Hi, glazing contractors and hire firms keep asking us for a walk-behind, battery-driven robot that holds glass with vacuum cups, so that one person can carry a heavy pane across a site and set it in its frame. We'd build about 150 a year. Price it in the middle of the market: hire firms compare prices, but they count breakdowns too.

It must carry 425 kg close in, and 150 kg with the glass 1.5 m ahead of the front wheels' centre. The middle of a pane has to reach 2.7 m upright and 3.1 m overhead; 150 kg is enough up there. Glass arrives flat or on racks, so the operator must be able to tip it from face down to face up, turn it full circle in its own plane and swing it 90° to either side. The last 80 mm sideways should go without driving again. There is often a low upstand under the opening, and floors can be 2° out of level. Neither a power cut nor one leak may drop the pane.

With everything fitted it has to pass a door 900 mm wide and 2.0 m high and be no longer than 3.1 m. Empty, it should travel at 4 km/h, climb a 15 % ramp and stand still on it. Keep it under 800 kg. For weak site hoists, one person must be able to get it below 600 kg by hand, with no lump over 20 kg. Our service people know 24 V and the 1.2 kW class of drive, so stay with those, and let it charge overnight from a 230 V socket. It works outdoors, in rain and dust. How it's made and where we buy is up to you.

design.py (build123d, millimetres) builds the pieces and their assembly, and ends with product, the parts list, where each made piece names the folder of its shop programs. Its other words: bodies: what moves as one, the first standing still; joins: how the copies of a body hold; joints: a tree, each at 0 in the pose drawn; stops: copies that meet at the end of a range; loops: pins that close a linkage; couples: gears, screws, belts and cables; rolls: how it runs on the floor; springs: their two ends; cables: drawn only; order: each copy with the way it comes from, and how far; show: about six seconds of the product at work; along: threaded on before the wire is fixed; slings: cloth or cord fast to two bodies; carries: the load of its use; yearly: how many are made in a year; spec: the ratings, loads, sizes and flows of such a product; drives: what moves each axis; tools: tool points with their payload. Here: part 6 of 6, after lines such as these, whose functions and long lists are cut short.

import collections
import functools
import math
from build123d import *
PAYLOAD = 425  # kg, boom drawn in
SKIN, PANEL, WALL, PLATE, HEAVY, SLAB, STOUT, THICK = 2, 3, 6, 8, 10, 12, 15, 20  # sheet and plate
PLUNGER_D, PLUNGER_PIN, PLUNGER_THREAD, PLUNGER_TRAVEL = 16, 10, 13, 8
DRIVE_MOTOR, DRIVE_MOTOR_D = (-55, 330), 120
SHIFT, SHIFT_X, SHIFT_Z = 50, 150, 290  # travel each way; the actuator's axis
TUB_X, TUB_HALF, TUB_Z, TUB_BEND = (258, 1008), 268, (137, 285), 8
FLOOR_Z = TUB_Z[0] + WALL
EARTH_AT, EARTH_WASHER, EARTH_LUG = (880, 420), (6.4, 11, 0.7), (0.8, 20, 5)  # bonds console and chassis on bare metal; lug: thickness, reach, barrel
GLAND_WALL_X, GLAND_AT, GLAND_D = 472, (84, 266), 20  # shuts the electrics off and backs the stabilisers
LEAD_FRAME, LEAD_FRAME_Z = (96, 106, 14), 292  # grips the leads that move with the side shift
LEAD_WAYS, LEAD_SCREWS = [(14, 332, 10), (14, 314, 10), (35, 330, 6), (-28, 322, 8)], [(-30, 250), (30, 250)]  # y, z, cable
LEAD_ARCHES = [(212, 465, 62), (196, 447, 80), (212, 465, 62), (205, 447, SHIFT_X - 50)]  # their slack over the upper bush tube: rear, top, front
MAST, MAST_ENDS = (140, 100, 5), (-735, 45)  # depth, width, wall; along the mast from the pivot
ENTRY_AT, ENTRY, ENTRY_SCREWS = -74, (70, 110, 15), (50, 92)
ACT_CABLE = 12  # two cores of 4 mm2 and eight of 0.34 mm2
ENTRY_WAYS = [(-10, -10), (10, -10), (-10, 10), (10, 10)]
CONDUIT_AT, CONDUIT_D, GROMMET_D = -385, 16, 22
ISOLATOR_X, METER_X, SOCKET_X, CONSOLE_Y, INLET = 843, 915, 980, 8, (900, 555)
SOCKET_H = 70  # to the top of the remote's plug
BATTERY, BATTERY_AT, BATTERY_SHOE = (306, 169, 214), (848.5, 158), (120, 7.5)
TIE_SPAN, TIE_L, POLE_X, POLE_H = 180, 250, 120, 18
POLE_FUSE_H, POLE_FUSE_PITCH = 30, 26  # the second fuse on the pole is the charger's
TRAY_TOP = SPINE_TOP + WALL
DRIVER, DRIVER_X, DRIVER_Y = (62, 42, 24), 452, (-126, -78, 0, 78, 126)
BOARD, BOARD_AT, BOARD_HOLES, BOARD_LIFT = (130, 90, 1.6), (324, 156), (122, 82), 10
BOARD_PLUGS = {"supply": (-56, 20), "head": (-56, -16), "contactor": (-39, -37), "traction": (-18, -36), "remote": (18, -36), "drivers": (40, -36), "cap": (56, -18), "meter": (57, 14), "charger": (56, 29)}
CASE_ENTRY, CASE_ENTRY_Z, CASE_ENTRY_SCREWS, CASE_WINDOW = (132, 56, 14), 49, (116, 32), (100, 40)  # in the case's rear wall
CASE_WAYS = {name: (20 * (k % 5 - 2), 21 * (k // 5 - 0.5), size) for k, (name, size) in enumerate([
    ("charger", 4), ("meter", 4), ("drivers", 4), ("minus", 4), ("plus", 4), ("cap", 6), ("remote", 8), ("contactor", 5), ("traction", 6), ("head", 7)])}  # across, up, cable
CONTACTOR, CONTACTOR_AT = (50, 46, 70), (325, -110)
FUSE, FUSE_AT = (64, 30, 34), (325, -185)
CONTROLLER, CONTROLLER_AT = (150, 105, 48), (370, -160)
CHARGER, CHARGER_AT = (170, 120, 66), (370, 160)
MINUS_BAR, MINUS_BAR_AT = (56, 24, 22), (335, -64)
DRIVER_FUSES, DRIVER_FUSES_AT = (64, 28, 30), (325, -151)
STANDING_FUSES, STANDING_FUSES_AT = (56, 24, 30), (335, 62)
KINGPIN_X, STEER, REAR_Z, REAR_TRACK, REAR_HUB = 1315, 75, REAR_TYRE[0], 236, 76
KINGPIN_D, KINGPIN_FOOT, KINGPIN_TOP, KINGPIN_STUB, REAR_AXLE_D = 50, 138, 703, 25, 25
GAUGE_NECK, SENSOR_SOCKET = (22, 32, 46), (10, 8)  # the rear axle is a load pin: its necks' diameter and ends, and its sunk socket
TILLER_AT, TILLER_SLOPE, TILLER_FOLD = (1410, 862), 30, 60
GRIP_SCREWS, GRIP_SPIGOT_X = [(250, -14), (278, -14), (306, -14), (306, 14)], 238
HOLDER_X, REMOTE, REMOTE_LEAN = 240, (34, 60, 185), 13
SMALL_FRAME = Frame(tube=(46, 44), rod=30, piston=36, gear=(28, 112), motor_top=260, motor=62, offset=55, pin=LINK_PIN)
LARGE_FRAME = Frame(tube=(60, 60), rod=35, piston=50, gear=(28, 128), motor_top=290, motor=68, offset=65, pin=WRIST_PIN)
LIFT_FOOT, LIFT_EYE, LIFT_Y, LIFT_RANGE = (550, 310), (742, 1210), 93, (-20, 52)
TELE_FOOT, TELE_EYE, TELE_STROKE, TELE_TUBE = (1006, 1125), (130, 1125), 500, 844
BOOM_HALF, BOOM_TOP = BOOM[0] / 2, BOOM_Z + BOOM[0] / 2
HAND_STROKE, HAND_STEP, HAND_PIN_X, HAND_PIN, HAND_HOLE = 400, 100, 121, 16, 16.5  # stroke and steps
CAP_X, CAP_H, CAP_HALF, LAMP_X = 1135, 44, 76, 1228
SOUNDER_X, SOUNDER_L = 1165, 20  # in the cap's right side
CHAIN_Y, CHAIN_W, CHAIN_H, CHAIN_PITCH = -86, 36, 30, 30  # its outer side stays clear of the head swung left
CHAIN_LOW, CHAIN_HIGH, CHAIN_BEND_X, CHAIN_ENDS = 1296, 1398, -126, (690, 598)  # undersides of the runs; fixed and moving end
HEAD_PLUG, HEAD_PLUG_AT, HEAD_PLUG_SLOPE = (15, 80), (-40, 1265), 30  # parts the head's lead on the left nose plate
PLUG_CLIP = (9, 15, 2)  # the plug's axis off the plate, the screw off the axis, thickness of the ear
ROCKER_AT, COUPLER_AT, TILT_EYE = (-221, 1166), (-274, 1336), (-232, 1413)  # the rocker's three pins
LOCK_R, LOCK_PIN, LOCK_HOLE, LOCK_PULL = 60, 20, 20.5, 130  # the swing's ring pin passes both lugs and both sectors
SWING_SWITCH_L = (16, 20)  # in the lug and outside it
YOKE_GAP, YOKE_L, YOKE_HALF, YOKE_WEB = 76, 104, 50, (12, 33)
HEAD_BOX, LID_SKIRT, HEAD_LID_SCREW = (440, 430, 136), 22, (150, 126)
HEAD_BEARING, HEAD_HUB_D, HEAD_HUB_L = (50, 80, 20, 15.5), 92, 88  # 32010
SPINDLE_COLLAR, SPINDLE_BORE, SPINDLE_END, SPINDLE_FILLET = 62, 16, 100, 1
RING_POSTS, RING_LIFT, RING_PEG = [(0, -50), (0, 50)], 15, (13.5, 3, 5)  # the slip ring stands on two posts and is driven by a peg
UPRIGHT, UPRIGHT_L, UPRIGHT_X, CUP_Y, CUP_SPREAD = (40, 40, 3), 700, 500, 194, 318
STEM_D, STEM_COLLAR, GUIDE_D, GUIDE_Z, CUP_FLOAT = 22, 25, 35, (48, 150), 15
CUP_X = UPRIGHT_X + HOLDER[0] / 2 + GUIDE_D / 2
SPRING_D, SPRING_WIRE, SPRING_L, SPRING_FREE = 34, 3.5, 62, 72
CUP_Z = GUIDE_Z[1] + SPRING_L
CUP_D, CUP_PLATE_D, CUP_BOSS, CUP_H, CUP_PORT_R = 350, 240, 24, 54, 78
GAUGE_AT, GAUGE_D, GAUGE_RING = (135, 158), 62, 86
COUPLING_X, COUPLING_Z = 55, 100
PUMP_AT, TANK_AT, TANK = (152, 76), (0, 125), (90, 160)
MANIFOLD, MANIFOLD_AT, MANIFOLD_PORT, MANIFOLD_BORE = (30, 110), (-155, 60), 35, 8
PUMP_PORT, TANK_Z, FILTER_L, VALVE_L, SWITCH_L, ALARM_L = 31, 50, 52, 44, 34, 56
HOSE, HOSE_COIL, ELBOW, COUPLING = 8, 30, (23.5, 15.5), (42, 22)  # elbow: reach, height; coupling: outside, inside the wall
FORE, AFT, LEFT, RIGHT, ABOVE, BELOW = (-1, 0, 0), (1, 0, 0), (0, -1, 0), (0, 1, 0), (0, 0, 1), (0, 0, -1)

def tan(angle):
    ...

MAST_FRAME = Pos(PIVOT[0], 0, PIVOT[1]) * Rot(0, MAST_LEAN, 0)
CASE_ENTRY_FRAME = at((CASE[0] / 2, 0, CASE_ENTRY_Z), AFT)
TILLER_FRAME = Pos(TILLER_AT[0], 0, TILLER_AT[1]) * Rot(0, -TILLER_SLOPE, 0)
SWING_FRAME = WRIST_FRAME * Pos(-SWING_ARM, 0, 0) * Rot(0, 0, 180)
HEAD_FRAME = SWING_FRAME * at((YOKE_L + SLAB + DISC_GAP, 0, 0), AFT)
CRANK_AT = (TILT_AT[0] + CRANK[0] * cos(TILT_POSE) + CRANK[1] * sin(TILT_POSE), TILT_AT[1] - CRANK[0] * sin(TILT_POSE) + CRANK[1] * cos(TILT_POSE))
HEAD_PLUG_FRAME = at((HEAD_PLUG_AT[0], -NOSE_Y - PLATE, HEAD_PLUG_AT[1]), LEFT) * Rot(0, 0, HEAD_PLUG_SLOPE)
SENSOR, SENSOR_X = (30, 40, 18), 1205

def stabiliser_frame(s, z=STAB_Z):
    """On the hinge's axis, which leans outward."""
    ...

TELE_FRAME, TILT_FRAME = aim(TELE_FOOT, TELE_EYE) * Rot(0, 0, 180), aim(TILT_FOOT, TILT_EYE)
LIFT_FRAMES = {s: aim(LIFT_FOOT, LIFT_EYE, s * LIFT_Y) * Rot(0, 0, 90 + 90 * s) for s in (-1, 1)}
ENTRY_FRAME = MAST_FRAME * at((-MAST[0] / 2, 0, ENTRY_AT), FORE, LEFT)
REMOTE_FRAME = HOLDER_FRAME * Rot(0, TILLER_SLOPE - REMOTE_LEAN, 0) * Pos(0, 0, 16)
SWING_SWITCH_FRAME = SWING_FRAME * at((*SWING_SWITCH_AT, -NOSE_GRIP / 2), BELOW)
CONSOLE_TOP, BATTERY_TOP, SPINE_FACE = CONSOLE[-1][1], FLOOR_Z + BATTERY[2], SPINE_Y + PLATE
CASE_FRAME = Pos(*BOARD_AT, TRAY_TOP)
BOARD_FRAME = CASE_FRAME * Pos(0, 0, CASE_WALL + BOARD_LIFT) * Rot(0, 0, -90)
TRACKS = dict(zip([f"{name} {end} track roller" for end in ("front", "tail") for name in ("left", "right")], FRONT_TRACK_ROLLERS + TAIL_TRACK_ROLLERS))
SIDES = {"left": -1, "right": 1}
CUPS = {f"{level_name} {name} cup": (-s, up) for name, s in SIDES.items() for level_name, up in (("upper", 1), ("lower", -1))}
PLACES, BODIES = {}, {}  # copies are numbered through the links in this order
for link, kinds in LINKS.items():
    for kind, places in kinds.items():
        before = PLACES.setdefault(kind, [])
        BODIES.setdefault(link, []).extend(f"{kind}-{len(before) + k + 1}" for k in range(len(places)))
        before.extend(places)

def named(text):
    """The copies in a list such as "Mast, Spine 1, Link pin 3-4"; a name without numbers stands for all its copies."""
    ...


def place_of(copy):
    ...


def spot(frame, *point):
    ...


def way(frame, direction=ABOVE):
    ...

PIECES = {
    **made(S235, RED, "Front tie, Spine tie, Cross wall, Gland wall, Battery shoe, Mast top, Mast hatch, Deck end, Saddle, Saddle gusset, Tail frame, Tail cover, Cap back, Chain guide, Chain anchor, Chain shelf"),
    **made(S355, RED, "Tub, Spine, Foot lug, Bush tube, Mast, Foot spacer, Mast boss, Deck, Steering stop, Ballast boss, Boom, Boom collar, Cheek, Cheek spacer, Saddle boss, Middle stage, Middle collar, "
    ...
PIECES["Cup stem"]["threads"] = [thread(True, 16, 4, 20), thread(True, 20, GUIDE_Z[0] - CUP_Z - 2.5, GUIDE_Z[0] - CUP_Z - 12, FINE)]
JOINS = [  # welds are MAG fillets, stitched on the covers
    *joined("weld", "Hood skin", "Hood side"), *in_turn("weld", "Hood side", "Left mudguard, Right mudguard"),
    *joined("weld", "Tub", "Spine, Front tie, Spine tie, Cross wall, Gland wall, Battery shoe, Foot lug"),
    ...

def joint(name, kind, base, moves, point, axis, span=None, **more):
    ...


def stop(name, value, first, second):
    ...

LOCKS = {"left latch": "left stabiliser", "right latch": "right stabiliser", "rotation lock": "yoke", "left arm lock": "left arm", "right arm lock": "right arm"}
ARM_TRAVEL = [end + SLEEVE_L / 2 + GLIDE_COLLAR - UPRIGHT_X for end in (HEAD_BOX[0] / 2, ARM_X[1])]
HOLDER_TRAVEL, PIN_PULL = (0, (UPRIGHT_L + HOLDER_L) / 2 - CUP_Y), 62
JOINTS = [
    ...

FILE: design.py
    *[joint(f"{name} holder", "slide", f"{name.split()[1]} arm", f"{name} holder", spot(holder, 0, 0, 0), way(HEAD_FRAME, (0, up, 0)), HOLDER_TRAVEL, comes_out=True, after={f"{name} pin": PIN_PULL},
            holds_by=[f"Holder pin-{k + 1}", f"Upright-{k // 2 + 1}"]) for k, ((name, (_, up)), holder) in enumerate(zip(CUPS.items(), PLACES["Cup holder"]))],
    *[joint(f"{name} pin", "slide", f"{name} holder", f"{name} pin", spot(pin, 0, 0, 0), way(pin), (0, PIN_PULL), comes_out=True, holds_by=[f"Holder pin-{k}", f"Cup holder-{k}"])
      for k, (name, pin) in enumerate(zip(CUPS, PLACES["Holder pin"]), 1)],
    *[joint(name, "slide", f"{name} holder", name, spot(stem, 0, 0, -100), way(stem, BELOW), (0, CUP_FLOAT)) for name, stem in zip(CUPS, PLACES["Cup stem"])],
]

STOPS = [
    stop("side shift", -SHIFT, "Shift bush-1", "Carrier plate-1"), stop("side shift", SHIFT, "Shift bush-3", "Carrier plate-2"),
    stop("steering", -STEER, "Steering dowel-1", "Steering stop-1"), stop("steering", STEER, "Steering dowel-1", "Steering stop-2"),
    stop("tiller fold", 0, "Tiller arm-1", "Knee top-1"), stop("tiller fold", TILLER_FOLD, "Tiller arm-1", "Knee top-1"),
    *[stop(f"{name} stabiliser", angle, f"Stabiliser arm-{k + 1}", f"Stabiliser stop-{2 * k + n}") for k, name in enumerate(SIDES) for n, angle in ((1, 0), (2, 90))],
    stop("telescope", 0, "Telescope actuator rod-1", "Telescope actuator tube-1"), stop("telescope", TELE_STROKE, "Telescope actuator rod-1", "Telescope actuator cap-1"),
    stop("stage pin", 0, "Stage pin-1", "Middle collar-1"), stop("swing lock", 0, "Swing lock pin-1", "Yoke lug-2"),
    stop("hand stage", 0, "Bulkhead-2", "Middle stage-1"), stop("hand stage", HAND_STROKE, "Stop buffer-2", "Nose keeper-2"),
    *[stop(f"{name} arm", ARM_TRAVEL[0], f"Sleeve glide-{2 * k}", f"Arm socket-{k}") for k, name in enumerate(SIDES, 1)],
    *[stop(name, end, f"Plunger knob-{k}", f"Plunger body-{k}") for k, name in enumerate(LOCKS, 1) for end in (0, PLUNGER_TRAVEL)],
    *[stop(f"{name} pin", 0, f"Holder pin-{k}", f"Cup holder-{k}") for k, name in enumerate(CUPS, 1)],
    *[stop(name, end, f"{piece}-{k}", f"Stem guide-{k}") for k, name in enumerate(CUPS, 1) for end, piece in ((0, "Stem nut"), (CUP_FLOAT, "Cup stem"))],
]


def put(text, direction, travel, **more):
    """One step; a name that begins with @ is a group."""
    return [{"put": [text] if text[0] == "@" else named(text), "from": list(direction), "travel": travel, **more}]


def singly(text, direction, travel):
    return [{"put": [copy], "from": list(direction), "travel": travel} for copy in named(text)]


def axially(text, travel, direction=ABOVE, **more):
    """Each copy comes along its own axis; those that come the same way share a step."""
    ways = {}
    for copy in named(text):
        ways.setdefault(tuple(v + 0 for v in way(place_of(copy), direction)), []).append(copy)
    return [{"put": copies, "from": list(direction), "travel": travel, **more} for direction, copies in ways.items()]


def first(text):
    return [{"put": named(text)}]


def group(name, *steps):
    return [{"group": name, "steps": sum(steps, [])}]


def fit(name, direction, travel, *steps, **more):
    """A group is built aside and then put in."""
    return group(name, *steps) + put(f"@{name}", direction, travel, **more)


def drawn_out(copies, by):
    return {copy: [-by, 0, 0] for copy in named(copies)}


FORWARD, BACKWARD, HEAD_UP, HEAD_LEFT, HEAD_RIGHT = [way(HEAD_FRAME, direction) for direction in (ABOVE, BELOW, RIGHT, AFT, FORE)]
NOSE_FRAME = ("Inner stage, Bulkhead, Nose plate, Nose rib, Nose spacer, Roller lug, Track pin 2, Track roller 3-4, Track roller ring 3-4, Tail shim 5-8, Tail pad 5-8, Tail pad screw 9-16, "
              "Stop bar, Stop buffer, Damper block, Damper screw, Damper case, Damper rod")
MIDDLE_FRAME = ("Middle stage, Middle collar, Right middle collar, Fork plate, Fork web, Track pin 1, Track roller 1-2, Track roller ring 1-2, Tail keeper, Tail shim 1-4, Tail pad 1-4, Tail pad screw 1-8, "
                f"Nose keeper, Nose shim, Nose pad, Pad screw 9-14, Damper anchor, Damper nut, {NOSE_FRAME}")


def stabiliser_steps(k, name, s):
    out, up, away = (0, s, 0), way(stabiliser_frame(s)), way(stabiliser_frame(s), (0, s, 0))
    return [
        *fit(f"{name} bracket", out, 100, first(f"Stabiliser base {k}"), put(f"Stabiliser fork {k}, Upper stabiliser fork {k}", away, 20), put(f"Stabiliser stop {2 * k - 1}-{2 * k}", away, 100),
             put(f"Stabiliser front {k}", FORE, 10)),
        *put(f"Stabiliser bolt {4 * k - 3}-{4 * k}", out, 90), *axially(f"Stabiliser nut {4 * k - 3}-{4 * k}", 25),
        *fit(f"{name} stabiliser", AFT, 100, first(f"Stabiliser arm {k}"), put(f"Stabiliser sleeve {k}", up, 70), put(f"Stabiliser end {k}", AFT, 20), put(f"Latch block {k}", up, 20),
             put(f"Plunger body {k}, Plunger knob {k}", AFT, 30), put(f"Roller {k}", AFT, 20), put(f"Roller screw {k}", AFT, 110)),
        *axially(f"Stabiliser pin {k}", 90), *axially(f"Circlip {k + 2}", 10),
    ]


def track_steps(k, direction, travel):
    """A pair of track rollers and their pin."""
    return [step for n in (2 * k - 1, 2 * k) for step in put(f"Track roller {n}, Track roller ring {n}", direction, travel)] + put(f"Track pin {k}", LEFT, 75)


def pad_steps(kind, screw, inside):
    """Each pad slides into the mouth with its shim and keeper while the stage inside is drawn out; screw: the number of the first screw."""
    return [step for k in range(len(PLACES[f"{kind} pad"])) for step in (
        *fit(f"{kind.lower()} pad {k + 1}", FORE, 90, first(f"{kind} shim {k + 1}"), axially(f"{kind} pad {k + 1}", 10, BELOW), axially(f"{kind} keeper {k + 1}", 10, BELOW), aside=drawn_out(inside, 150)),
        *axially(f"Pad screw {screw + 2 * k}-{screw + 2 * k + 1}", 16))]


def cup_steps(k):
    return [
        *fit(f"cup holder {k}", way(HEAD_FRAME, (0, k % 2 * 2 - 1, 0)), 220, first(f"Cup holder {k}"), put(f"Stem guide {k}", HEAD_LEFT if k < 3 else HEAD_RIGHT, 20), axially(f"Holder nut {k}", 10)),
        *put(f"Holder pin {k}, Holder pin ring {k}", BACKWARD, 70), *axially(f"Holder screw {k}", 20), *put(f"Cup spring {k}", FORWARD, 20),
        *fit(f"cup {k}", FORWARD, 180, first(f"Cup plate {k}, Cup seal {k}"), put(f"Cup stem {k}, Cup elbow {k}", BACKWARD, 30), put(f"Cup cover {k}", FORWARD, 50)),
        *put(f"Stem nut {k}", BACKWARD, 20),
    ]


ORDER = [
    # the chassis is welded
    *first("Tub"), *put("Spine", ABOVE, 160), *put("Front tie, Spine tie", ABOVE, 360), *put("Cross wall, Gland wall", ABOVE, 360), *put("Foot lug, Battery shoe", ABOVE, 160), *put("Bush tube", LEFT, 220),
    *put("Mast", way(MAST_FRAME), 180), *put("Mast top", way(MAST_FRAME), 10), *put("Mast boss", LEFT, 110), *put("Deck", AFT, 40), *put("Deck end", AFT, 10),
    *put("Foot spacer", ABOVE, 60), *put("Steering stop", BELOW, 60), *axially("Ballast boss", 20), *axially("Shift bush, Boom bush", 30),
    *put("Kingpin housing", BELOW, 170), *put("Housing nut", ABOVE, 20), *axially("Window guard", 15),
    *put("Lead frame", ABOVE, 150), *axially("Lead frame screw", 25), *axially("Power gland", 15),
    # side shift and drive axle
    *put("Shift rod", LEFT, 350), *put("Shift block 2", RIGHT, 20), *axially("Block bolt 3-4", 30), *put("Carrier plate 1", LEFT, 20), *put("Carrier plate 2", RIGHT, 20),
    *axially("Rod washer", 10), *axially("Rod bolt", 30), *put("Shift block 1", FORE, 120), *axially("Block bolt 1-2", 30),
    *put("Shift actuator case, Shift actuator rod", FORE, 120), *axially("Shift screw", 60), *put("Transaxle case, Axle shaft", BELOW, 280), *axially("Axle bolt", 25), *axially("Hood standoff", 15),
    # steering
    *fit("kingpin", BELOW, 280, first("Kingpin"), put("Load sensor", LEFT, 190), axially("Axle key screw", 25), put("Steering dowel", AFT, 50), put("Steering bearing cone 1, Steering bearing cup 1", ABOVE, 260)),
    *put("Steering bearing cup 2, Steering bearing cone 2", ABOVE, 100), *put("Kingpin nut", ABOVE, 80),
    *fit("tiller post", ABOVE, 70, first("Tiller post"), put("Post hub", BELOW, 60), put("Knee top", ABOVE, 10), put("Knee plate 1", LEFT, 10), put("Knee plate 2", RIGHT, 10)),
    *put("Post bolt", AFT, 80), *put("Post nut", FORE, 25),
    *fit("tiller", way(TILLER_FRAME, AFT), 90, first("Tiller arm"), put("Tiller sleeve", LEFT, 70), put("Remote holder", way(TILLER_FRAME), 10),
         put("Tiller head, Stop button", way(TILLER_FRAME, AFT), 90), axially("Grip screw", 15)),
    *axially("Knee spring", 10), *axially("Knee washer", 10), *axially("Knee bolt", 105), *axially("Knee nut", 30), *axially("Cord peg", 15),
    *put("Rear rim 1, Rear tyre 1, Rear valve 1, Rear wheel sleeve 1", LEFT, 130), *put("Rear rim 2, Rear tyre 2, Rear valve 2, Rear wheel sleeve 2", RIGHT, 130),
    *axially("Axle washer", 50), *axially("Rear wheel bolt", 70),
    *put("Kick plate 1", LEFT, 10), *put("Kick plate 2", RIGHT, 10), *axially("Corner pad", 10), *axially("Kick screw, Corner screw", 15),
    *stabiliser_steps(1, "left", -1), *stabiliser_steps(2, "right", 1),
    # electrics
    *put("Traction controller, Charger", ABOVE, 220), *axially("Controller screw", 20), *put("Tray", ABOVE, 100), *axially("Tray screw", 15),
    *put("Motor driver, Contactor, Main fuse, Driver fuses, Standing fuses, Minus bar", ABOVE, 20), *axially("Unit screw", 12),
    *fit("board case", ABOVE, 20, first("Board case"), put("Case entry", AFT, 10), axially("Case entry screw", 30), axially("Case entry nut", 15)),
    *axially("Board standoff", 90), *put("Logic board", ABOVE, 80), *axially("Board screw", 80), *put("Case lid", ABOVE, 10), *axially("Case screw", 25),
    *fit("bay", ABOVE, 250, first("Bay wall"), put("Bay back", ABOVE, 10), axially("Weld nut 9-10", 10), put("Sill", BELOW, 70), fit("rim", ABOVE, 15, first("Bay rim"), axially("Weld nut 1-6", 10))),
    *axially("Cover screw 1-2", 12),
    # console and lift actuators
    *fit("console", ABOVE, 200, first("Console top"), put("Console rail", BELOW, 10), put("Isolator, Isolator knob", ABOVE, 45), put("Battery meter, Remote socket", ABOVE, 35),
         put("Panel nut, Meter nut", BELOW, 45), put("Left console side", LEFT, 10), put("Right console side", RIGHT, 10), axially("Console screw", 10), axially("Mains inlet", 35), axially("Inlet nut", 35)),
    *axially("Console fixing", 12), *axially("Earth washer", 10), *axially("Earth lug", 10), *axially("Earth screw", 15),
    *put("Entry plate", way(ENTRY_FRAME), 10), *axially("Entry screw", 25), *axially("Grommet", 15), *put("Mast hatch", LEFT, 10), *axially("Hatch screw", 10),
    *[step for k in (1, 2) for step in put(f"Lift actuator drive {k}, Lift actuator tube {k}, Lift actuator cap {k}, Lift actuator rod {k}", ABOVE, 80)],
    *axially("Link pin", 80), *axially("Circlip 1-2", 10),
    # the boom's stages are nested on a bench
    *fit("boom", ABOVE, 150,
         first("Boom"), put("Boom collar 1", LEFT, 70), put("Boom collar 2", RIGHT, 70), put("Cheek 1", LEFT, 10), put("Cheek 2", RIGHT, 10), axially("Saddle boss", 10), put("Saddle", ABOVE, 110), put("Saddle gusset", BELOW, 120),
         put("Cheek spacer", BELOW, 100), put("Tail frame", AFT, 10),
         fit("middle stage", FORE, 1120,
             first("Middle stage"), put("Middle collar", LEFT, 60), put("Right middle collar", RIGHT, 60), put("Fork web", BELOW, 10), put("Fork plate", BELOW, 80),
             put("Damper anchor", AFT, 10), axially("Tail keeper", 10), axially("Tail shim 1-4", 10), axially("Tail pad 1-4", 10), axially("Tail pad screw 1-8", 15),
             fit("nose", FORE, 1220,
                 first("Inner stage"), put("Bulkhead", FORE, 110), put("Nose plate 1", LEFT, 10), put("Nose plate 2", RIGHT, 10), put("Nose rib", ABOVE, 60),
                 put("Nose spacer", ABOVE, 60), put("Roller lug", AFT, 10), axially("Stop bar", 10), axially("Stop buffer", 10),
                 fit("damper", AFT, 580, first("Damper block"), put("Damper case, Damper rod", AFT, 15)), axially("Damper screw", 20),
                 track_steps(2, ABOVE, 60), axially("Tail shim 5-8", 10), axially("Tail pad 5-8", 10), axially("Tail pad screw 9-16", 15)),
             track_steps(1, BELOW, 100), pad_steps("Nose", 9, NOSE_FRAME), axially("Damper nut", 15)),
         pad_steps("Mouth", 1, MIDDLE_FRAME), put("Stage pin, Stage pin ring", LEFT, 120),
         put("Telescope actuator drive, Telescope actuator tube, Telescope actuator cap, Telescope actuator rod", BELOW, 170),
         axially("Cheek pin", 140), axially("Fork pin", 80), axially("Circlip 5-6", 10)),
    *fit("boom pin", LEFT, 150, first("Boom pin"), put("Pin flag", LEFT, 15)), *axially("Flag bolt", 20),
    *axially("Saddle screw", 70),
    # tilt linkage
    *fit("knuckle", FORE, 150, first("Tongue"), put("Tilt hub 2", LEFT, 60), put("Barrel", way(SWING_FRAME, AFT), 10), put("Sector 1", way(SWING_FRAME, BELOW), 15), put("Sector 2", HEAD_UP, 15),
         axially("Wrist bush 3-6", 25),
         fit("coupler", ABOVE, 70, first("Coupler 1"), axially("Link bush 1-2", 18), put("Coupler bridge", RIGHT, 10), fit("coupler side", RIGHT, 15, first("Coupler 2"), axially("Link bush 3-4", 18))),
         put("Crank pin", LEFT, 60), axially("Crank key screw", 40)),
    *axially("Wrist pin 1", 115), *axially("Wrist circlip 1", 10),
    *fit("rocker", ABOVE, 250, first("Tilt hub 1"), put("Rocker 1", LEFT, 20), put("Rocker 2", RIGHT, 20), axially("Wrist bush 1-2", 25)),
    *axially("Wrist pin 2", 115), *axially("Rocker pin 1", 85), *axially("Wrist circlip 2, Wrist circlip 4", 10),
    *put("Tilt actuator drive, Tilt actuator tube, Tilt actuator cap, Tilt actuator rod", ABOVE, 80),
    *axially("Wrist pin 3", 115), *axially("Rocker pin 2", 85), *axially("Wrist circlip 3, Wrist circlip 5", 10),
    # the head is built on its spindle; the bearings' cups are pressed into the bare hub, so that no pressing force passes the rollers
    *fit("head", FORWARD, 90,
         first("Index disc"), put("Spindle", FORWARD, 20), put("Yoke lug", BACKWARD, 10), put("Yoke web", BACKWARD, 110),
         put("Head bearing cone 1", FORWARD, 110),
         fit("vacuum box", FORWARD, 110,
             first("Head back"), put("Arm socket", FORWARD, 10), put("Hub bridge", FORWARD, 10), singly("Head wall", FORWARD, 140), axially("Weld nut 11-14", 10),
             fit("head hub", FORWARD, 90, first("Head hub"), axially("Head bearing cup", 30)), axially("Hub screw", 30),
             *[fit(f"side arm {k}", out, 145, first(f"Side arm {k}"), put(f"Nut bar {k}", back, 125)) for k, out, back in ((1, HEAD_LEFT, HEAD_RIGHT), (2, HEAD_RIGHT, HEAD_LEFT))],
             axially("Arm screw", 30)),
         put("Head bearing cone 2", FORWARD, 70), put("Spindle nut", FORWARD, 50), put("Plunger body 3, Plunger knob 3", BACKWARD, 30),
         put("Ring standoff", FORWARD, 60), put("Slip ring case, Slip ring core", FORWARD, 50), axially("Ring screw", 40),
         put("Green gauge, Gauge dial 1, Gauge pointer 1", BACKWARD, 45), put("Red gauge, Gauge dial 2, Gauge pointer 2", BACKWARD, 45), axially("Gauge screw", 12),
         *[fit(f"manifold {k}", FORWARD, 140, first(f"Manifold {k}"), axially(f"Hose elbow {k}, Hose fitting {2 * k - 1}-{2 * k}, Grip switch {k}, Vacuum alarm {k}, Vacuum filter {k}", 10)) for k in (1, 2)],
         axially("Manifold screw", 140), put("Vacuum pump", FORWARD, 140),
         *[fit(f"tank {k}", FORWARD, 140, first(f"Vacuum tank {k}"), axially(f"Check valve {k}, Release valve {k}, Vacuum switch {k}", 10)) for k in (1, 2)],
         axially("Pump screw", 30), axially("Hose coupling", 30), axially("Lock nut 5-8", 24), put("Head lid", FORWARD, 30), axially("Head lid screw", 10)),
    *axially("Wrist pin 4", 115), *axially("Wrist circlip 6", 10), *put("Swing lock pin, Swing lock ring", HEAD_UP, LOCK_PULL), *axially("Swing switch", 20),
    *[step for k, out in ((1, HEAD_LEFT), (2, HEAD_RIGHT)) for step in (
        *fit(f"cup arm {k}", out, 220, first(f"Arm sleeve {k}"), put(f"Upright {k}", FORWARD, 10), put(f"Plunger boss {k}", HEAD_UP, 10), axially(f"Sleeve glide {2 * k - 1}-{2 * k}", 45)),
        *put(f"Plunger body {k + 3}, Plunger knob {k + 3}", HEAD_UP, 30))],
    *[step for k in range(1, 5) for step in cup_steps(k)], *axially("Arm plug, Upright plug", 20),
    # batteries, cap and chain
    *put("Inclinometer", ABOVE, 20), *axially("Inclinometer screw", 12),
    *[{"put": [copy], "path": [[0, 0, 150], [0, s * 250, 0]]} for copy, s in zip(named("Battery"), SIDES.values())],
    *axially("Tie rod", 20), *put("Battery bar", ABOVE, 30), *axially("Tie nut", 20), *axially("Pole fuse", 15),
    *fit("cap", ABOVE, 40, first("Cap hood"), put("Cap front", FORE, 10), put("Cap back", AFT, 10), axially("Warning lamp, Cable gland, Sounder", 30), axially("Lock nut 4", 24),
         *[[{"put": [copy], "path": [way(place_of(copy), (0, 0, 24)), way(place_of(copy), (0, s * 60, 0))]}] for copy, s in zip(named("Lock nut 1-3"), (1, -1, -1))]),
    *put("Tail cover", AFT, 10), *axially("Tail screw", 15), *put("Chain anchor, Chain guide, Chain shelf", LEFT, 10), *axially("Anchor screw, Guide screw, Shelf screw", 12),
    *[{"put": named("Energy chain"), "in_place": "threaded"}], *axially("Chain screw", 30), *axially("Chain nut", 15), *put("Head plug", LEFT, 10), *axially("Clip screw", 10),
    # covers, ballast and front wheels
    *fit("left box", LEFT, 220, first("Left box wall"), fit("left top", ABOVE, 15, first("Left box top"), axially("Weld nut 7-8", 10))), *fit("right box", RIGHT, 220, first("Right box wall"), put("Right box top", ABOVE, 10)),
    *axially("Cover screw 3-6", 12), *axially("Lid gasket, Lid spacer", 10), *put("Bay lid", ABOVE, 30), *axially("Lid screw, Lip screw", 15), *axially("Hole plug", 10),
    *put("Canister", ABOVE, 10), *axially("Canister screw", 15),
    *singly("Ballast plate 1-6, Ballast face 1", LEFT, 130), *singly("Ballast plate 7-12, Ballast face 2", RIGHT, 130), *axially("Ballast screw", 40),
    *put("Front rim 1, Front tyre 1, Front valve 1", LEFT, 150), *put("Front rim 2, Front tyre 2, Front valve 2", RIGHT, 150),
    *axially("Wheel nut, Hub washer", 60), *axially("Hub nut", 50),
    *fit("hood", ABOVE, 320, first("Hood skin"), put("Hood side 1", LEFT, 10), put("Hood side 2", RIGHT, 10), put("Left mudguard", LEFT, 10), put("Right mudguard", RIGHT, 10)), *axially("Hood screw", 15),
    *put("Remote, Remote stop button", way(REMOTE_FRAME, AFT), 10),
]


def over(body, *corners, frame=Location()):
    return [(body, Vector(spot(frame, *corner))) for corner in corners]


def rounded(corners, radius):
    """Points and directions of a cable that cuts each corner with this radius, or with as much as there is room for."""
    ways = [(b - a).normalized() for (_, a), (_, b) in zip(corners, corners[1:])]
    lengths = [(b - a).length for (_, a), (_, b) in zip(corners, corners[1:])]
    wishes = [0] + [radius * tan(a.get_angle(b) / 2) for a, b in zip(ways, ways[1:])] + [0]
    shares = [min(1, length / max(a + b, 0.01)) for length, a, b in zip(lengths, wishes, wishes[1:])]
    points = [(*corners[0], ways[0])]
    for k, (body, corner) in enumerate(corners[1:-1], 1):
        cut = wishes[k] * min(shares[k - 1], shares[k])
        points += [(body, corner - ways[k - 1] * cut, ways[k - 1]), (body, corner + ways[k] * cut, ways[k])]
    points.append((*corners[-1], ways[-1]))
    return [point for k, point in enumerate(points) if k == 0 or (point[1] - points[k - 1][1]).length > 0.5]


def cable(size, finish, points):
    return {"d": size, "finish": finish, "through": [[body, [round(v, 2) for v in point], [round(v, 4) for v in direction]] for body, point, direction in points]}


def lead(size, *legs, finish="black rubber", radius=None):
    return cable(size, finish, rounded(sum(legs, []), radius or 4.5 * size))


def jumper(size, start, end, height, **more):
    """An arch between two terminals on the chassis."""
    return lead(size, over("chassis", start, (*start[:2], height), (*end[:2], height), end), **more)


def from_top(start, height, x, y, lane):
    """From a terminal on the tray down through its opening, into a lane between the spines."""
    return over("chassis", start, (*start[:2], height), (x, y, height), (x, y, lane))


def up_the_mast(y, lane, entry):
    across, up = ENTRY_WAYS[entry]
    return over("chassis", (900, y, lane)) + over("chassis", (-up, -across, -765), (-up, -across, ENTRY_AT + up), (-MAST[0] / 2 - 55, -across, ENTRY_AT + up), frame=MAST_FRAME)


def over_the_tube(k, end_y):
    """From its way in the lead frame, the arch that follows the side shift."""
    (y, z, _), (rear, top, front) = LEAD_WAYS[k], LEAD_ARCHES[k]
    return over("chassis", (TUB_X[0] - LEAD_FRAME[2], y, z), (rear, y, z), (rear, y, top)) + over("axle", (front, end_y, top))


def through_the_chain(y):
    low, high, front = CHAIN_LOW + CHAIN_H / 2, CHAIN_HIGH + CHAIN_H / 2, CHAIN_BEND_X - CHAIN_R
    return over("chassis", (915, y, 905)) + over("boom", (850, y, 1170), (835, y, low), (front, y, low)) + over("nose", (front, y, high), (CHAIN_ENDS[1] + 75, y, high))


def from_board(name, height, *corners):
    """From a plug of the board out through its way in the case, up to this height, and on through the corners (x, y, z)."""
    across, up, size = CASE_WAYS[name]
    x, y, z = spot(BOARD_FRAME, *BOARD_PLUGS.get(name, BOARD_PLUGS["supply"]), BOARD[2])
    wall, way_y, way_z = spot(CASE_FRAME * CASE_ENTRY_FRAME, across, up, 0)
    outside = wall + CASE_ENTRY[2]
    riser = outside + (3.2 * size if up > 0 else 35)
    return over("chassis", (x, y, z), (x, y, way_z), *[(along, way_y, way_z) for along in (wall - 16, wall, outside, riser)], (riser, way_y, height), (*corners[0][:2], height), *corners)


def board_lead(name, height, corners, *legs, **more):
    size = CASE_WAYS[name][2]
    return lead(size, from_board(name, height, *corners), *legs, **more)


def driver(k, x, y=0):
    return DRIVER_X + x, DRIVER_Y[k] + y, TRAY_TOP + DRIVER[2]


def pole(x, y, fuse=0):
    return BATTERY_AT[0] + x * POLE_X, y * BATTERY_AT[1], BATTERY_TOP + POLE_H + fuse


def terminal(size, place, x, y, base=TRAY_TOP):
    return place[0] + x, place[1] + y, base + size[2]


def lift_lead(name, s, k):
    start, motor, (y, z) = driver(k, 20), -SMALL_FRAME.offset - 8, GLAND_AT
    return lead(ACT_CABLE, over("chassis", start, (*start[:2], 425), (452, s * 202, 425), (412, s * 190, z), (412, s * y, z), (605, s * y, z), (652, s * y, 340), (648, s * 215, 340)),
                over("chassis", (590, s * 235, 470)), over(f"{name} lift case", (s * 25, -130, 315), (0, motor, 315), (0, motor, SMALL_FRAME.motor_top), frame=LIFT_FRAMES[s]), radius=70)


def cup_hose(name, finish):
    """From its coupling through a hanging coil to the cup's elbow."""
    across, up = CUPS[name]
    coupling = Vector(across * COUPLING_X, up * (HEAD_BOX[1] / 2 + COUPLING[0]), COUPLING_Z)
    start, end = [coupling + Vector(across * x, y, HOSE_COIL) for x, y in (((10, 34), (170, -8)) if up > 0 else ((20, -140), (150, -60)))]
    out, forward, quarters = Vector(ABOVE).cross(end - start).normalized() * (across * up * HOSE_COIL), Vector(0, 0, HOSE_COIL), 26
    coil = [start + (end - start) * (k / quarters) + (out - forward, out + forward, forward - out, -forward - out)[k % 4] for k in range(quarters + 1)]
    elbow = Vector(across * (CUP_X - ELBOW[0]), up * (CUP_Y + CUP_PORT_R), CUP_Z + CUP_BOSS - ELBOW[1])
    return lead(HOSE, over("head", coupling, *coil, frame=HEAD_FRAME), over(name, elbow - Vector(across * 90, 0, 0), elbow, frame=HEAD_FRAME), finish=finish, radius=HOSE_COIL + 4)

def circuit(turned, x, finish, to_gauge):
    """Hoses and leads of one vacuum circuit inside the box; x: the side of its coupling next to the tank; to_gauge: the corners of the gauge's hose."""
    frame, inner, z = HEAD_FRAME * Rot(0, 0, turned), HEAD_BOX[1] / 2 - PANEL - COUPLING[1] + PANEL, WALL + TANK_Z
    (across, along), ring_z = MANIFOLD_AT, HEAD_HUB_L + RING_LIFT + 22
    end, top, valve, alarm = across + MANIFOLD[1] / 2 + ELBOW[1], WALL + MANIFOLD[0], -TANK[1] / 2 - ELBOW[1], across - MANIFOLD_PORT
    hoses = [
        [(PUMP_AT[0] - PUMP_PORT, PUMP_AT[1], z), (TANK[1] / 2 + ELBOW[1], PUMP_AT[1], z), (TANK[1] / 2 + ELBOW[1], TANK_AT[1] - ELBOW[0], z)],
        [(alarm, along, top + FILTER_L), (alarm, along, 121), (valve, TANK_AT[1], 121), (valve, TANK_AT[1], z + ELBOW[0])],
        [(across + MANIFOLD_PORT, along, top + 21), (across + MANIFOLD_PORT, along, 122), (x, 82, 122), (x, 132, 107), (x, 165, COUPLING_Z), (x, inner, COUPLING_Z)],
        [(end, along, WALL + MANIFOLD[0] / 2 + ELBOW[0]), (end, along, 108), (-70, -45, 108), (-x, -95, 108), (-x, -135, 108), (-x, -165, COUPLING_Z), (-x, -inner, COUPLING_Z)],
        [(across, along, top + 21), *[(*corner, 100) for corner in (MANIFOLD_AT, *to_gauge)], (*to_gauge[-1], GAUGE_STEM)],
    ]
    leads = [[(15, 0, ring_z), (PUMP_AT[0], 25, ring_z), (*PUMP_AT, ring_z), (*PUMP_AT, z + 30)],
             [(-12, 9, ring_z + 3), (-100, 45, ring_z + 6), (valve - 16, TANK_AT[1] + 2, ring_z + 6), (valve - 16, TANK_AT[1] + 2, z + 13)],
             [(-15, 0, ring_z), (-100, 5, 111), (alarm, along + 50, 111), (alarm, along + 50, top - 1)],
             [(alarm, along + 30, top - 1), (alarm, along + 30, top + 20), (across, along + 30, top + 20), (across, along + 30, top - 3)],
             [(12, 9, ring_z + 3), (32, 60, ring_z + 6), (32, 192, ring_z + 6), (32, 192, z), (12, 192, z)]]
    return [lead(HOSE, over("head", *hose, frame=frame), finish=finish) for hose in hoses] + [lead(4, over("head", *wire, frame=frame)) for wire in leads]


RED_HOSE, GREEN_HOSE, GREY_LEAD, RED_LEAD, CHAIN_R = "#e0301e plastic", "#0d6a50 plastic", "#8c8c88 rubber", "#c02020 rubber", (CHAIN_HIGH - CHAIN_LOW) / 2
EARTH_LEAD, GAUGE_STEM, UNDER_CONSOLE = "#8fb020 rubber", 36, CONSOLE_TOP - 40
CHARGE_STUD = spot(PLACES["Pole fuse"][0], 0, POLE_FUSE_PITCH, POLE_FUSE_H)

# Rails: 24 V (to 29.4 on charge) from two 12 V batteries in series, through the 150 A pole fuse and the isolator to the main fuse and the standing fuse (25 mm2).
#   Switched 24 V behind the 125 A main fuse and the contactor: traction controller (60 A running, 200 A for seconds, 25 mm2), and the driver fuses (25 mm2), which feed five drivers (4 mm2; 30 A each, but 10 A for the side shift).
#   Standing 24 V, taken ahead of the main fuse, so that the pumps keep the vacuum after a stop or a blown drive fuse: logic board (10 A, 1.5 mm2).
#   The board splits it: 3 A for each vacuum circuit, 3 A for remote, tiller, coil, meter, lamps, sounder and sensors, 1 A for its regulator (9 to 72 V in, 5 V 0.5 A out).
#   Minus returns from drivers, board and charger to the minus bar, from there to the controller's terminal, and on to the battery; the frame carries no current.
#   230 V 2 A from the fused inlet to the charger, which gives 12 A to the battery through the 30 A pole fuse (4 mm2), so that the machine charges with its isolator open.
#   The inlet's earth goes to its own screw, which bonds console and chassis.
# Transaxle motor: traction controller, two single cores of 25 mm2, 10 mm each. Its spring brake and Hall encoder: the controller's brake output and encoder input, 6 mm cable.
# Both lifts, telescope, tilt: one driver each; motor (2 x 4 mm2), brake, Hall sensor and end switches share the 12 mm cable. The drivers hang on the board's CAN bus.
# Side shift (5 A, self-locking, no brake): the fifth driver, behind the 10 A fuse; motor (2 x 1.5 mm2), Hall sensor and end switches share the 8 mm cable.
# Tiller head (throttle, belly switch, stop button): traction controller, 16 mm conduit. Remote: console socket, then the board. No two of the board's plugs are alike.
# Stop loop: the remote's and the tiller's stop buttons and the charger's interlock contact (grey twin lead) lie in series with the contactor's coil; the brakes close without current.
#   The board reads the contactor's mirror contact, and enables no drive unless that has shown it open at switch-on and after every stop.
# With a pane on the cups the board holds the travel to 0.3 m/s and its ramps to 0.4 m/s2; from that speed even a dead stop has only three quarters of the energy that would tip the machine.
# Inclinometer (boom angle and side slope), warning lamps and sounder: the board, grey lead to the cap.
# Load sensor: the CAN bus; the board stops every move that adds moment, forward or sideways, once either rear wheel grows light.
# Swing switch: two cores of the head's lead; with the head swung the board keeps the lift under 20 deg.
# Pumps, switches, alarms and release valves: the board, grey lead of 14 cores through the chain and the plug on the nose, twelve of them through the slip ring; in the box, one lead to each.
# Release takes two actions: the selector, fed from behind both stop buttons, switches plus; the guarded button switches minus and holds until the selector goes back to suck.
#   Each closes a transistor of its own in the valves' return, and the controller closes a third only if the button follows the selector and is held for 2 s.
# The board arms the alarms from suck until the cups are vented, and whenever a grip switch is closed; an armed alarm sounds above -0.6 bar, and from its standby cell if the 24 V fails.
#   Each grip switch lies in series with its alarm's ready contact; with the alarms armed, the board lifts only while both circuits are closed. The pumps run only while armed or shut off from the cups.
# Each vacuum circuit: two opposite cups, couplings, manifold (gauge, grip switch, alarm), filter with water trap, release valve, tank (the pump's switch), check valve, pump.
#   The tank keeps its vacuum while the cups are vented.
CABLES = [
    lead(10, over("chassis", pole(-1, -1), (*pole(-1, -1)[:2], 445), (746, -80, 445), (746, 80, 445), (*pole(-1, 1)[:2], 445), pole(-1, 1))),
    lead(10, over("chassis", pole(1, -1, POLE_FUSE_H), (*pole(1, -1)[:2], 472), (770, -BATTERY_AT[1], 472), (770, CONSOLE_Y, 472), (ISOLATOR_X - 6, CONSOLE_Y, 500), (ISOLATOR_X - 6, CONSOLE_Y, UNDER_CONSOLE)), finish=RED_LEAD),
    lead(10, from_top(terminal(FUSE, FUSE_AT, 20, 0), 485, 345, CONSOLE_Y, 326), over("chassis", (ISOLATOR_X + 6, CONSOLE_Y, 326), (ISOLATOR_X + 6, CONSOLE_Y, UNDER_CONSOLE)), finish=RED_LEAD),
    jumper(10, terminal(FUSE, FUSE_AT, -20, 0), terminal(CONTACTOR, CONTACTOR_AT, -15, 0), 455, finish=RED_LEAD),
    jumper(10, terminal(CONTACTOR, CONTACTOR_AT, 12, -12), terminal(CONTROLLER, CONTROLLER_AT, 60, -40, FLOOR_Z), 460, finish=RED_LEAD),
    lead(10, over("chassis", pole(1, 1), (*pole(1, 1)[:2], 462), (778, BATTERY_AT[1], 462), (778, 22, 462), (778, 22, 326), (417, 22, 326), (417, 22, 245), (417, -160, 245),
                  terminal(CONTROLLER, CONTROLLER_AT, 47, 0, FLOOR_Z))),
    jumper(10, terminal(CONTROLLER, CONTROLLER_AT, 66, -12, FLOOR_Z), terminal(MINUS_BAR, MINUS_BAR_AT, 20, 0), 495),
    lead(7, over("chassis", (INLET[0], SPINE_FACE + SKIN - 30, INLET[1]), (INLET[0], -5, INLET[1]), (INLET[0], 36, 400), (INLET[0], 36, 300), (440, 36, 300), (440, 30, 245), (440, 130, 245),
                 terminal(CHARGER, CHARGER_AT, 70, -30, FLOOR_Z))),
    lead(3, over("chassis", (INLET[0] - 10, SPINE_FACE + SKIN - 30, INLET[1]), (INLET[0] - 10, 12, INLET[1]), (INLET[0] - 12, 44, 400), (INLET[0] - 12, 44, 262), (EARTH_AT[0], 67, 262),
                 (EARTH_AT[0], 67, 335), spot(PLACES["Earth lug"][0], 0, EARTH_LUG[1], EARTH_LUG[2] / 2)), finish=EARTH_LEAD),
    jumper(10, terminal(FUSE, FUSE_AT, 26, -8), terminal(STANDING_FUSES, STANDING_FUSES_AT, 20, 0), 512, finish=RED_LEAD),
    jumper(10, terminal(CONTACTOR, CONTACTOR_AT, 14, 12), terminal(DRIVER_FUSES, DRIVER_FUSES_AT, -25, 0), 470, finish=RED_LEAD),
    lead(6, over("chassis", terminal(CHARGER, CHARGER_AT, 58, 10, FLOOR_Z), (428, 170, 248), (428, -5, 248), (445, -44, 326), (756, -44, 326), (756, -44, 482), (756, CHARGE_STUD[1], 482),
                 (*CHARGE_STUD[:2], 482), CHARGE_STUD), finish=RED_LEAD),
    jumper(6, terminal(CHARGER, CHARGER_AT, 73, 6, FLOOR_Z), terminal(MINUS_BAR, MINUS_BAR_AT, -22, 6), 500),
    *[jumper(6, terminal(DRIVER_FUSES, DRIVER_FUSES_AT, 26 - 9 * k, 0), driver(k, -22), 445 + 7 * k, finish=RED_LEAD) for k in range(len(DRIVER_Y))],
    *[jumper(6, terminal(MINUS_BAR, MINUS_BAR_AT, 8 - 7 * k, -4), driver(k, -12), 398 + 7 * k) for k in range(len(DRIVER_Y))],
    *[jumper(4, driver(k, 0, 10), driver(k + 1, 0, -10), 390, finish=GREY_LEAD) for k in range(len(DRIVER_Y) - 1)],
    board_lead("drivers", 420, [driver(4, 0, 10)], finish=GREY_LEAD),
    board_lead("plus", 450, [terminal(STANDING_FUSES, STANDING_FUSES_AT, -20, 0)], finish=RED_LEAD),
    board_lead("minus", 464, [terminal(MINUS_BAR, MINUS_BAR_AT, -12, 6)]),
    board_lead("contactor", 490, [terminal(CONTACTOR, CONTACTOR_AT, 0, 16)]),
    board_lead("charger", 432, [terminal(CHARGER, CHARGER_AT, 82, 18, FLOOR_Z)], finish=GREY_LEAD),
    board_lead("traction", 457, [(296, -10, 225), (315, -120, 225), terminal(CONTROLLER, CONTROLLER_AT, -70, 40, FLOOR_Z)]),
    *[lead(size, over("chassis", terminal(CONTROLLER, CONTROLLER_AT, x - CONTROLLER_AT[0], 15, FLOOR_Z), (x, CONTROLLER_AT[1] + 15, 245), (x, y, 245), (x - 20, y, z)), over_the_tube(k, y - 35),
           over("axle", (LEAD_ARCHES[k][2], y - 35, z + 36), (DRIVE_MOTOR[0] + 80, y - 35, z + 36))) for k, (x, (y, z, size)) in enumerate(zip((342, 328, 356), LEAD_WAYS))],
    lead(8, from_top(driver(1, 20), 420, 330, *LEAD_WAYS[3][:2]), over_the_tube(3, -28), over("axle", (LEAD_ARCHES[3][2], -28, SHIFT_Z + 23))),
    lift_lead("left", -1, 0), lift_lead("right", 1, 4),
    lead(ACT_CABLE, from_top(driver(2, 20), 410, 376, -7, 326), up_the_mast(-7, 326, 0),
         over("boom", (985, 25, 945), (850, 25, 880), (680, 10, 975)), over("telescope case", *[(SMALL_FRAME.offset, 0, SMALL_FRAME.motor_top + z) for z in (60, 0)], frame=TELE_FRAME), radius=50),
    lead(ACT_CABLE, from_top(driver(3, 20), 428, 370, -21, 326), up_the_mast(-21, 326, 1), through_the_chain(CHAIN_Y + 5.5),
         over("tilt case", *[(LARGE_FRAME.offset, 0, LARGE_FRAME.gear[0] - z) for z in (75, 0)], frame=TILT_FRAME), radius=CHAIN_R),
    board_lead("head", 472, [(360, -4, 312)], up_the_mast(-4, 312, 3), through_the_chain(CHAIN_Y - 7.5),
         over("nose", (CHAIN_ENDS[1] + 75, -64, 1342), (90, -62, 1342)), over("nose", (HEAD_PLUG[1] / 2, 0, PLUG_CLIP[0]), frame=HEAD_PLUG_FRAME), finish=GREY_LEAD, radius=CHAIN_R),
    lead(CASE_WAYS["head"][2], over("nose", *[(x, 0, PLUG_CLIP[0]) for x in (-HEAD_PLUG[1] / 2, -100)], frame=HEAD_PLUG_FRAME), over("nose", (-128, -66, 1075)),
         over("yoke", (-75, 95, -105), (36, 112, -60), (38, 90, 0), (42, 54, 0), (74, 31, 0), (75, 0, 0), (YOKE_L + 2, 0, 0), frame=SWING_FRAME),
         over("yoke", (0, 0, SPINDLE_END - 10), frame=HEAD_FRAME), finish=GREY_LEAD, radius=CHAIN_R),
    lead(3, over("yoke", *[(0, 0, SWING_SWITCH_L[1] + z) for z in (0, 16)], frame=SWING_SWITCH_FRAME), over("yoke", (88, 56, -70), (88, 56, -15), (76, 36, -15), (80, 0, -15), (YOKE_L - 4, 0, -5.5), frame=SWING_FRAME),
         over("yoke", (0, -5.5, SPINDLE_END - 10), frame=HEAD_FRAME)),
    board_lead("cap", 450, [(345, 34, 312)], up_the_mast(6, 312, 2),
         over("boom", (985, -80, 1030), (985, -80, BOOM_TOP + 35), (1030, 0, BOOM_TOP + CAP_H / 2), (CAP_X + 20, 0, BOOM_TOP + CAP_H / 2), (SENSOR_X - SENSOR[0] / 2, 0, BOOM_TOP + 15)), finish=GREY_LEAD, radius=60),
    *[lead(2, over("boom", (SENSOR_X - SENSOR[0] / 2, s * 3, BOOM_TOP + 15), (SENSOR_X - 27 + x, s * 8, BOOM_TOP + 17), (SENSOR_X - 20 + x, s * 12, BOOM_TOP + 33), (LAMP_X + x, s * 24, BOOM_TOP + 33)),
           over("boom", (x, 0, -24), frame=lamp), finish=finish)
      for s, lamp in zip((-1, 1), PLACES["Warning lamp"]) for x, finish in ((-3, RED_LEAD), (3, GREY_LEAD))],
    *[lead(2, over("boom", *[(along, 14 + x, BOOM_TOP + 11) for along in (SENSOR_X - SENSOR[0] / 2, SOUNDER_X + x)], (SOUNDER_X + x, 14 + x, BOOM_TOP + 33)),
           over("boom", *[(x, 0, z - SOUNDER_L) for z in (-8, 0)], frame=PLACES["Sounder"][0]), finish=finish) for x, finish in ((-3, RED_LEAD), (3, GREY_LEAD))],
    lead(5, over("steering", (KINGPIN_X - REAR_AXLE_D / 2 + SENSOR_SOCKET[1], 0, REAR_Z), (KINGPIN_X - 55, 0, REAR_Z), (KINGPIN_X - 40, 0, 355)),
         over("chassis", (1200, 0, 445), (1126, 38, 425), (1103, 38, 322), (1020, 44, 296), (430, 44, 296), (368, 32, 296), (368, 32, 405)),
         over("chassis", (*driver(0, 0, -10)[:2], 405), driver(0, 0, -10)), finish=GREY_LEAD),
    lead(CONDUIT_D, over("chassis", terminal(CONTROLLER, CONTROLLER_AT, 68, 30, FLOOR_Z), (438, -130, 250), (438, -22, 250), (600, -34, 304), (900, -34, 304)),
         over("chassis", (30, -30, -775), (10, -20, -560), (10, 0, CONDUIT_AT), (MAST[0] / 2 + 62, 0, CONDUIT_AT), frame=MAST_FRAME), over("chassis", (1245, 70, 770)),
         over("steering", (1345, 125, 700), (KINGPIN_X + 40, 0, 700)), over("tiller", (-73.5, 0, -18.3), (GRIP_SPIGOT_X, 0, -18.3), frame=TILLER_FRAME), radius=54),
    board_lead("remote", 480, [(385, 20, 310), (SOCKET_X - 40, 20, 310), (SOCKET_X - 40, 12, 480), (SOCKET_X, CONSOLE_Y, 560), (SOCKET_X, CONSOLE_Y, CONSOLE_TOP - 26)]),
    board_lead("meter", 442, [(305, 30, 298), (METER_X, 20, 298), (METER_X, CONSOLE_Y, CONSOLE_TOP - 30)]),
    # the remote's coiled cord is drawn smooth
    lead(10, over("chassis", (SOCKET_X, CONSOLE_Y, CONSOLE_TOP + SOCKET_H), (SOCKET_X, CONSOLE_Y, 765), (1030, -85, 745), (1190, -85, 745)),
         over("tiller", (40, -75, -25), frame=TILLER_FRAME), over("remote", (REMOTE[0] / 2, -95, 15), (REMOTE[0] / 2, -REMOTE[1] / 2, 20), frame=REMOTE_FRAME), radius=120),
    *circuit(0, -COUPLING_X, RED_HOSE, [(-GAUGE_AT[0], GAUGE_AT[1])]),
    *circuit(180, COUPLING_X, GREEN_HOSE, [(-192, -PUMP_AT[1]), (-GAUGE_AT[0], -GAUGE_AT[1])]),
    *[cup_hose(name, RED_HOSE if across != up else GREEN_HOSE) for name, (across, up) in CUPS.items()],
]

product = {
    "name": "Walk-behind glazing robot, 425 kg",
    "yearly": 150,
    "pieces": PIECES,
    "bodies": BODIES,
    "joins": JOINS,
    "joints": JOINTS,
    "stops": STOPS,
    "loops": [
        *[{"between": [f"{name} lift rod", "boom"], "at": [LIFT_EYE[0], s * LIFT_Y, LIFT_EYE[1]], "axis": list(RIGHT)} for name, s in SIDES.items()],
        {"between": ["telescope rod", "middle stage"], "at": [TELE_EYE[0], 0, TELE_EYE[1]], "axis": list(RIGHT)},
        {"between": ["coupler", "knuckle"], "at": [CRANK_AT[0], 0, CRANK_AT[1]], "axis": list(RIGHT)},
        {"between": ["tilt rod", "rocker"], "at": [TILT_EYE[0], 0, TILT_EYE[1]], "axis": list(RIGHT)},
    ],
    "couples": [{"follows": name, "drive": "hand stage", "between": [f"Track roller-{k}", "Inner stage-1" if "front" in name else "Middle stage-1"], "friction": True}
                for k, name in enumerate(TRACKS, 1)],
    "springs": [{"copy": f"Cup spring-{k}", "from": [f"{name} holder", spot(seat, 0, 0, 0)], "to": [name, spot(seat, 0, 0, SPRING_L)]}
                for k, (name, seat) in enumerate(zip(CUPS, PLACES["Cup spring"]), 1)],
    "slings": [["Energy chain-1", "boom", "nose"]],  # a chain of hinged links that rolls between its two ends
    "rolls": {"along": list(FORE), "wheels": [[f"{name} {end} wheel", f"{end.title()} tyre-{k}"] for end in ("front", "rear") for k, name in enumerate(SIDES, 1)]},
    "cables": CABLES,
    "order": ORDER,
    "drives": [  # one motor turns both front wheels through the differential
        *[{"joint": f"{name} front wheel", "by": ["Transaxle case-1", f"Axle shaft-{k}"], "rated": 80, "peak": 250, "speed": 390, "brake": True} for k, name in enumerate(SIDES, 1)],
        {"joint": "side shift", "by": ["Shift actuator case-1", "Shift actuator rod-1"], "rated": 5000, "peak": 6000, "speed": 5, "brake": True},
        # both lift actuators work together; lift is given for its lever arm as drawn, tilt for one of 105, at which the rated pane asks the most force; both arms change over their ranges
        {"joint": "lift", "by": ["Lift actuator tube-1", "Lift actuator rod-1"], "rated": 14000, "peak": 16000, "speed": 1, "brake": True},
        {"joint": "telescope", "by": ["Telescope actuator tube-1", "Telescope actuator rod-1"], "rated": 10000, "peak": 12000, "speed": 12, "brake": True},
        {"joint": "tilt", "by": ["Tilt actuator tube-1", "Tilt actuator rod-1"], "rated": 3100, "peak": 3600, "speed": 3, "brake": True},
    ],
    "tools": [{"on": "Head lid-1", "at": spot(HEAD_FRAME, 0, 0, CUP_Z + CUP_H), "payload_kg": PAYLOAD}],  # the middle of the pane, which the four cups carry
    "show": [
        {"move": {"roll": 300, "left latch": PLUNGER_TRAVEL, "right latch": PLUNGER_TRAVEL, "rotation lock": PLUNGER_TRAVEL}, "seconds": 0.8},
        {"move": {"left stabiliser": 90, "right stabiliser": 90, "steering": 30, "lift": 35, "tilt": -35}, "seconds": 1.4},
        {"move": {"left latch": 0, "right latch": 0, "telescope": 450, "rotation": 90, "side shift": 45, "steering": 0}, "seconds": 1.4},
        {"move": {"tilt": 45, "lift": 42, "side shift": -45, "swing lock": LOCK_PULL}, "seconds": 1.2},
        {"move": {"telescope": 0, "lift": 0, "tilt": 0, "rotation": 0, "side shift": 0, "swing": 60}, "seconds": 1.6},
    ],
    "carries": [{"on": named("Cup plate"), "newtons": round(9.81 * PAYLOAD)}],
    "spec": {"grams": 680000, "volts": 24, "watts": 1200},
}
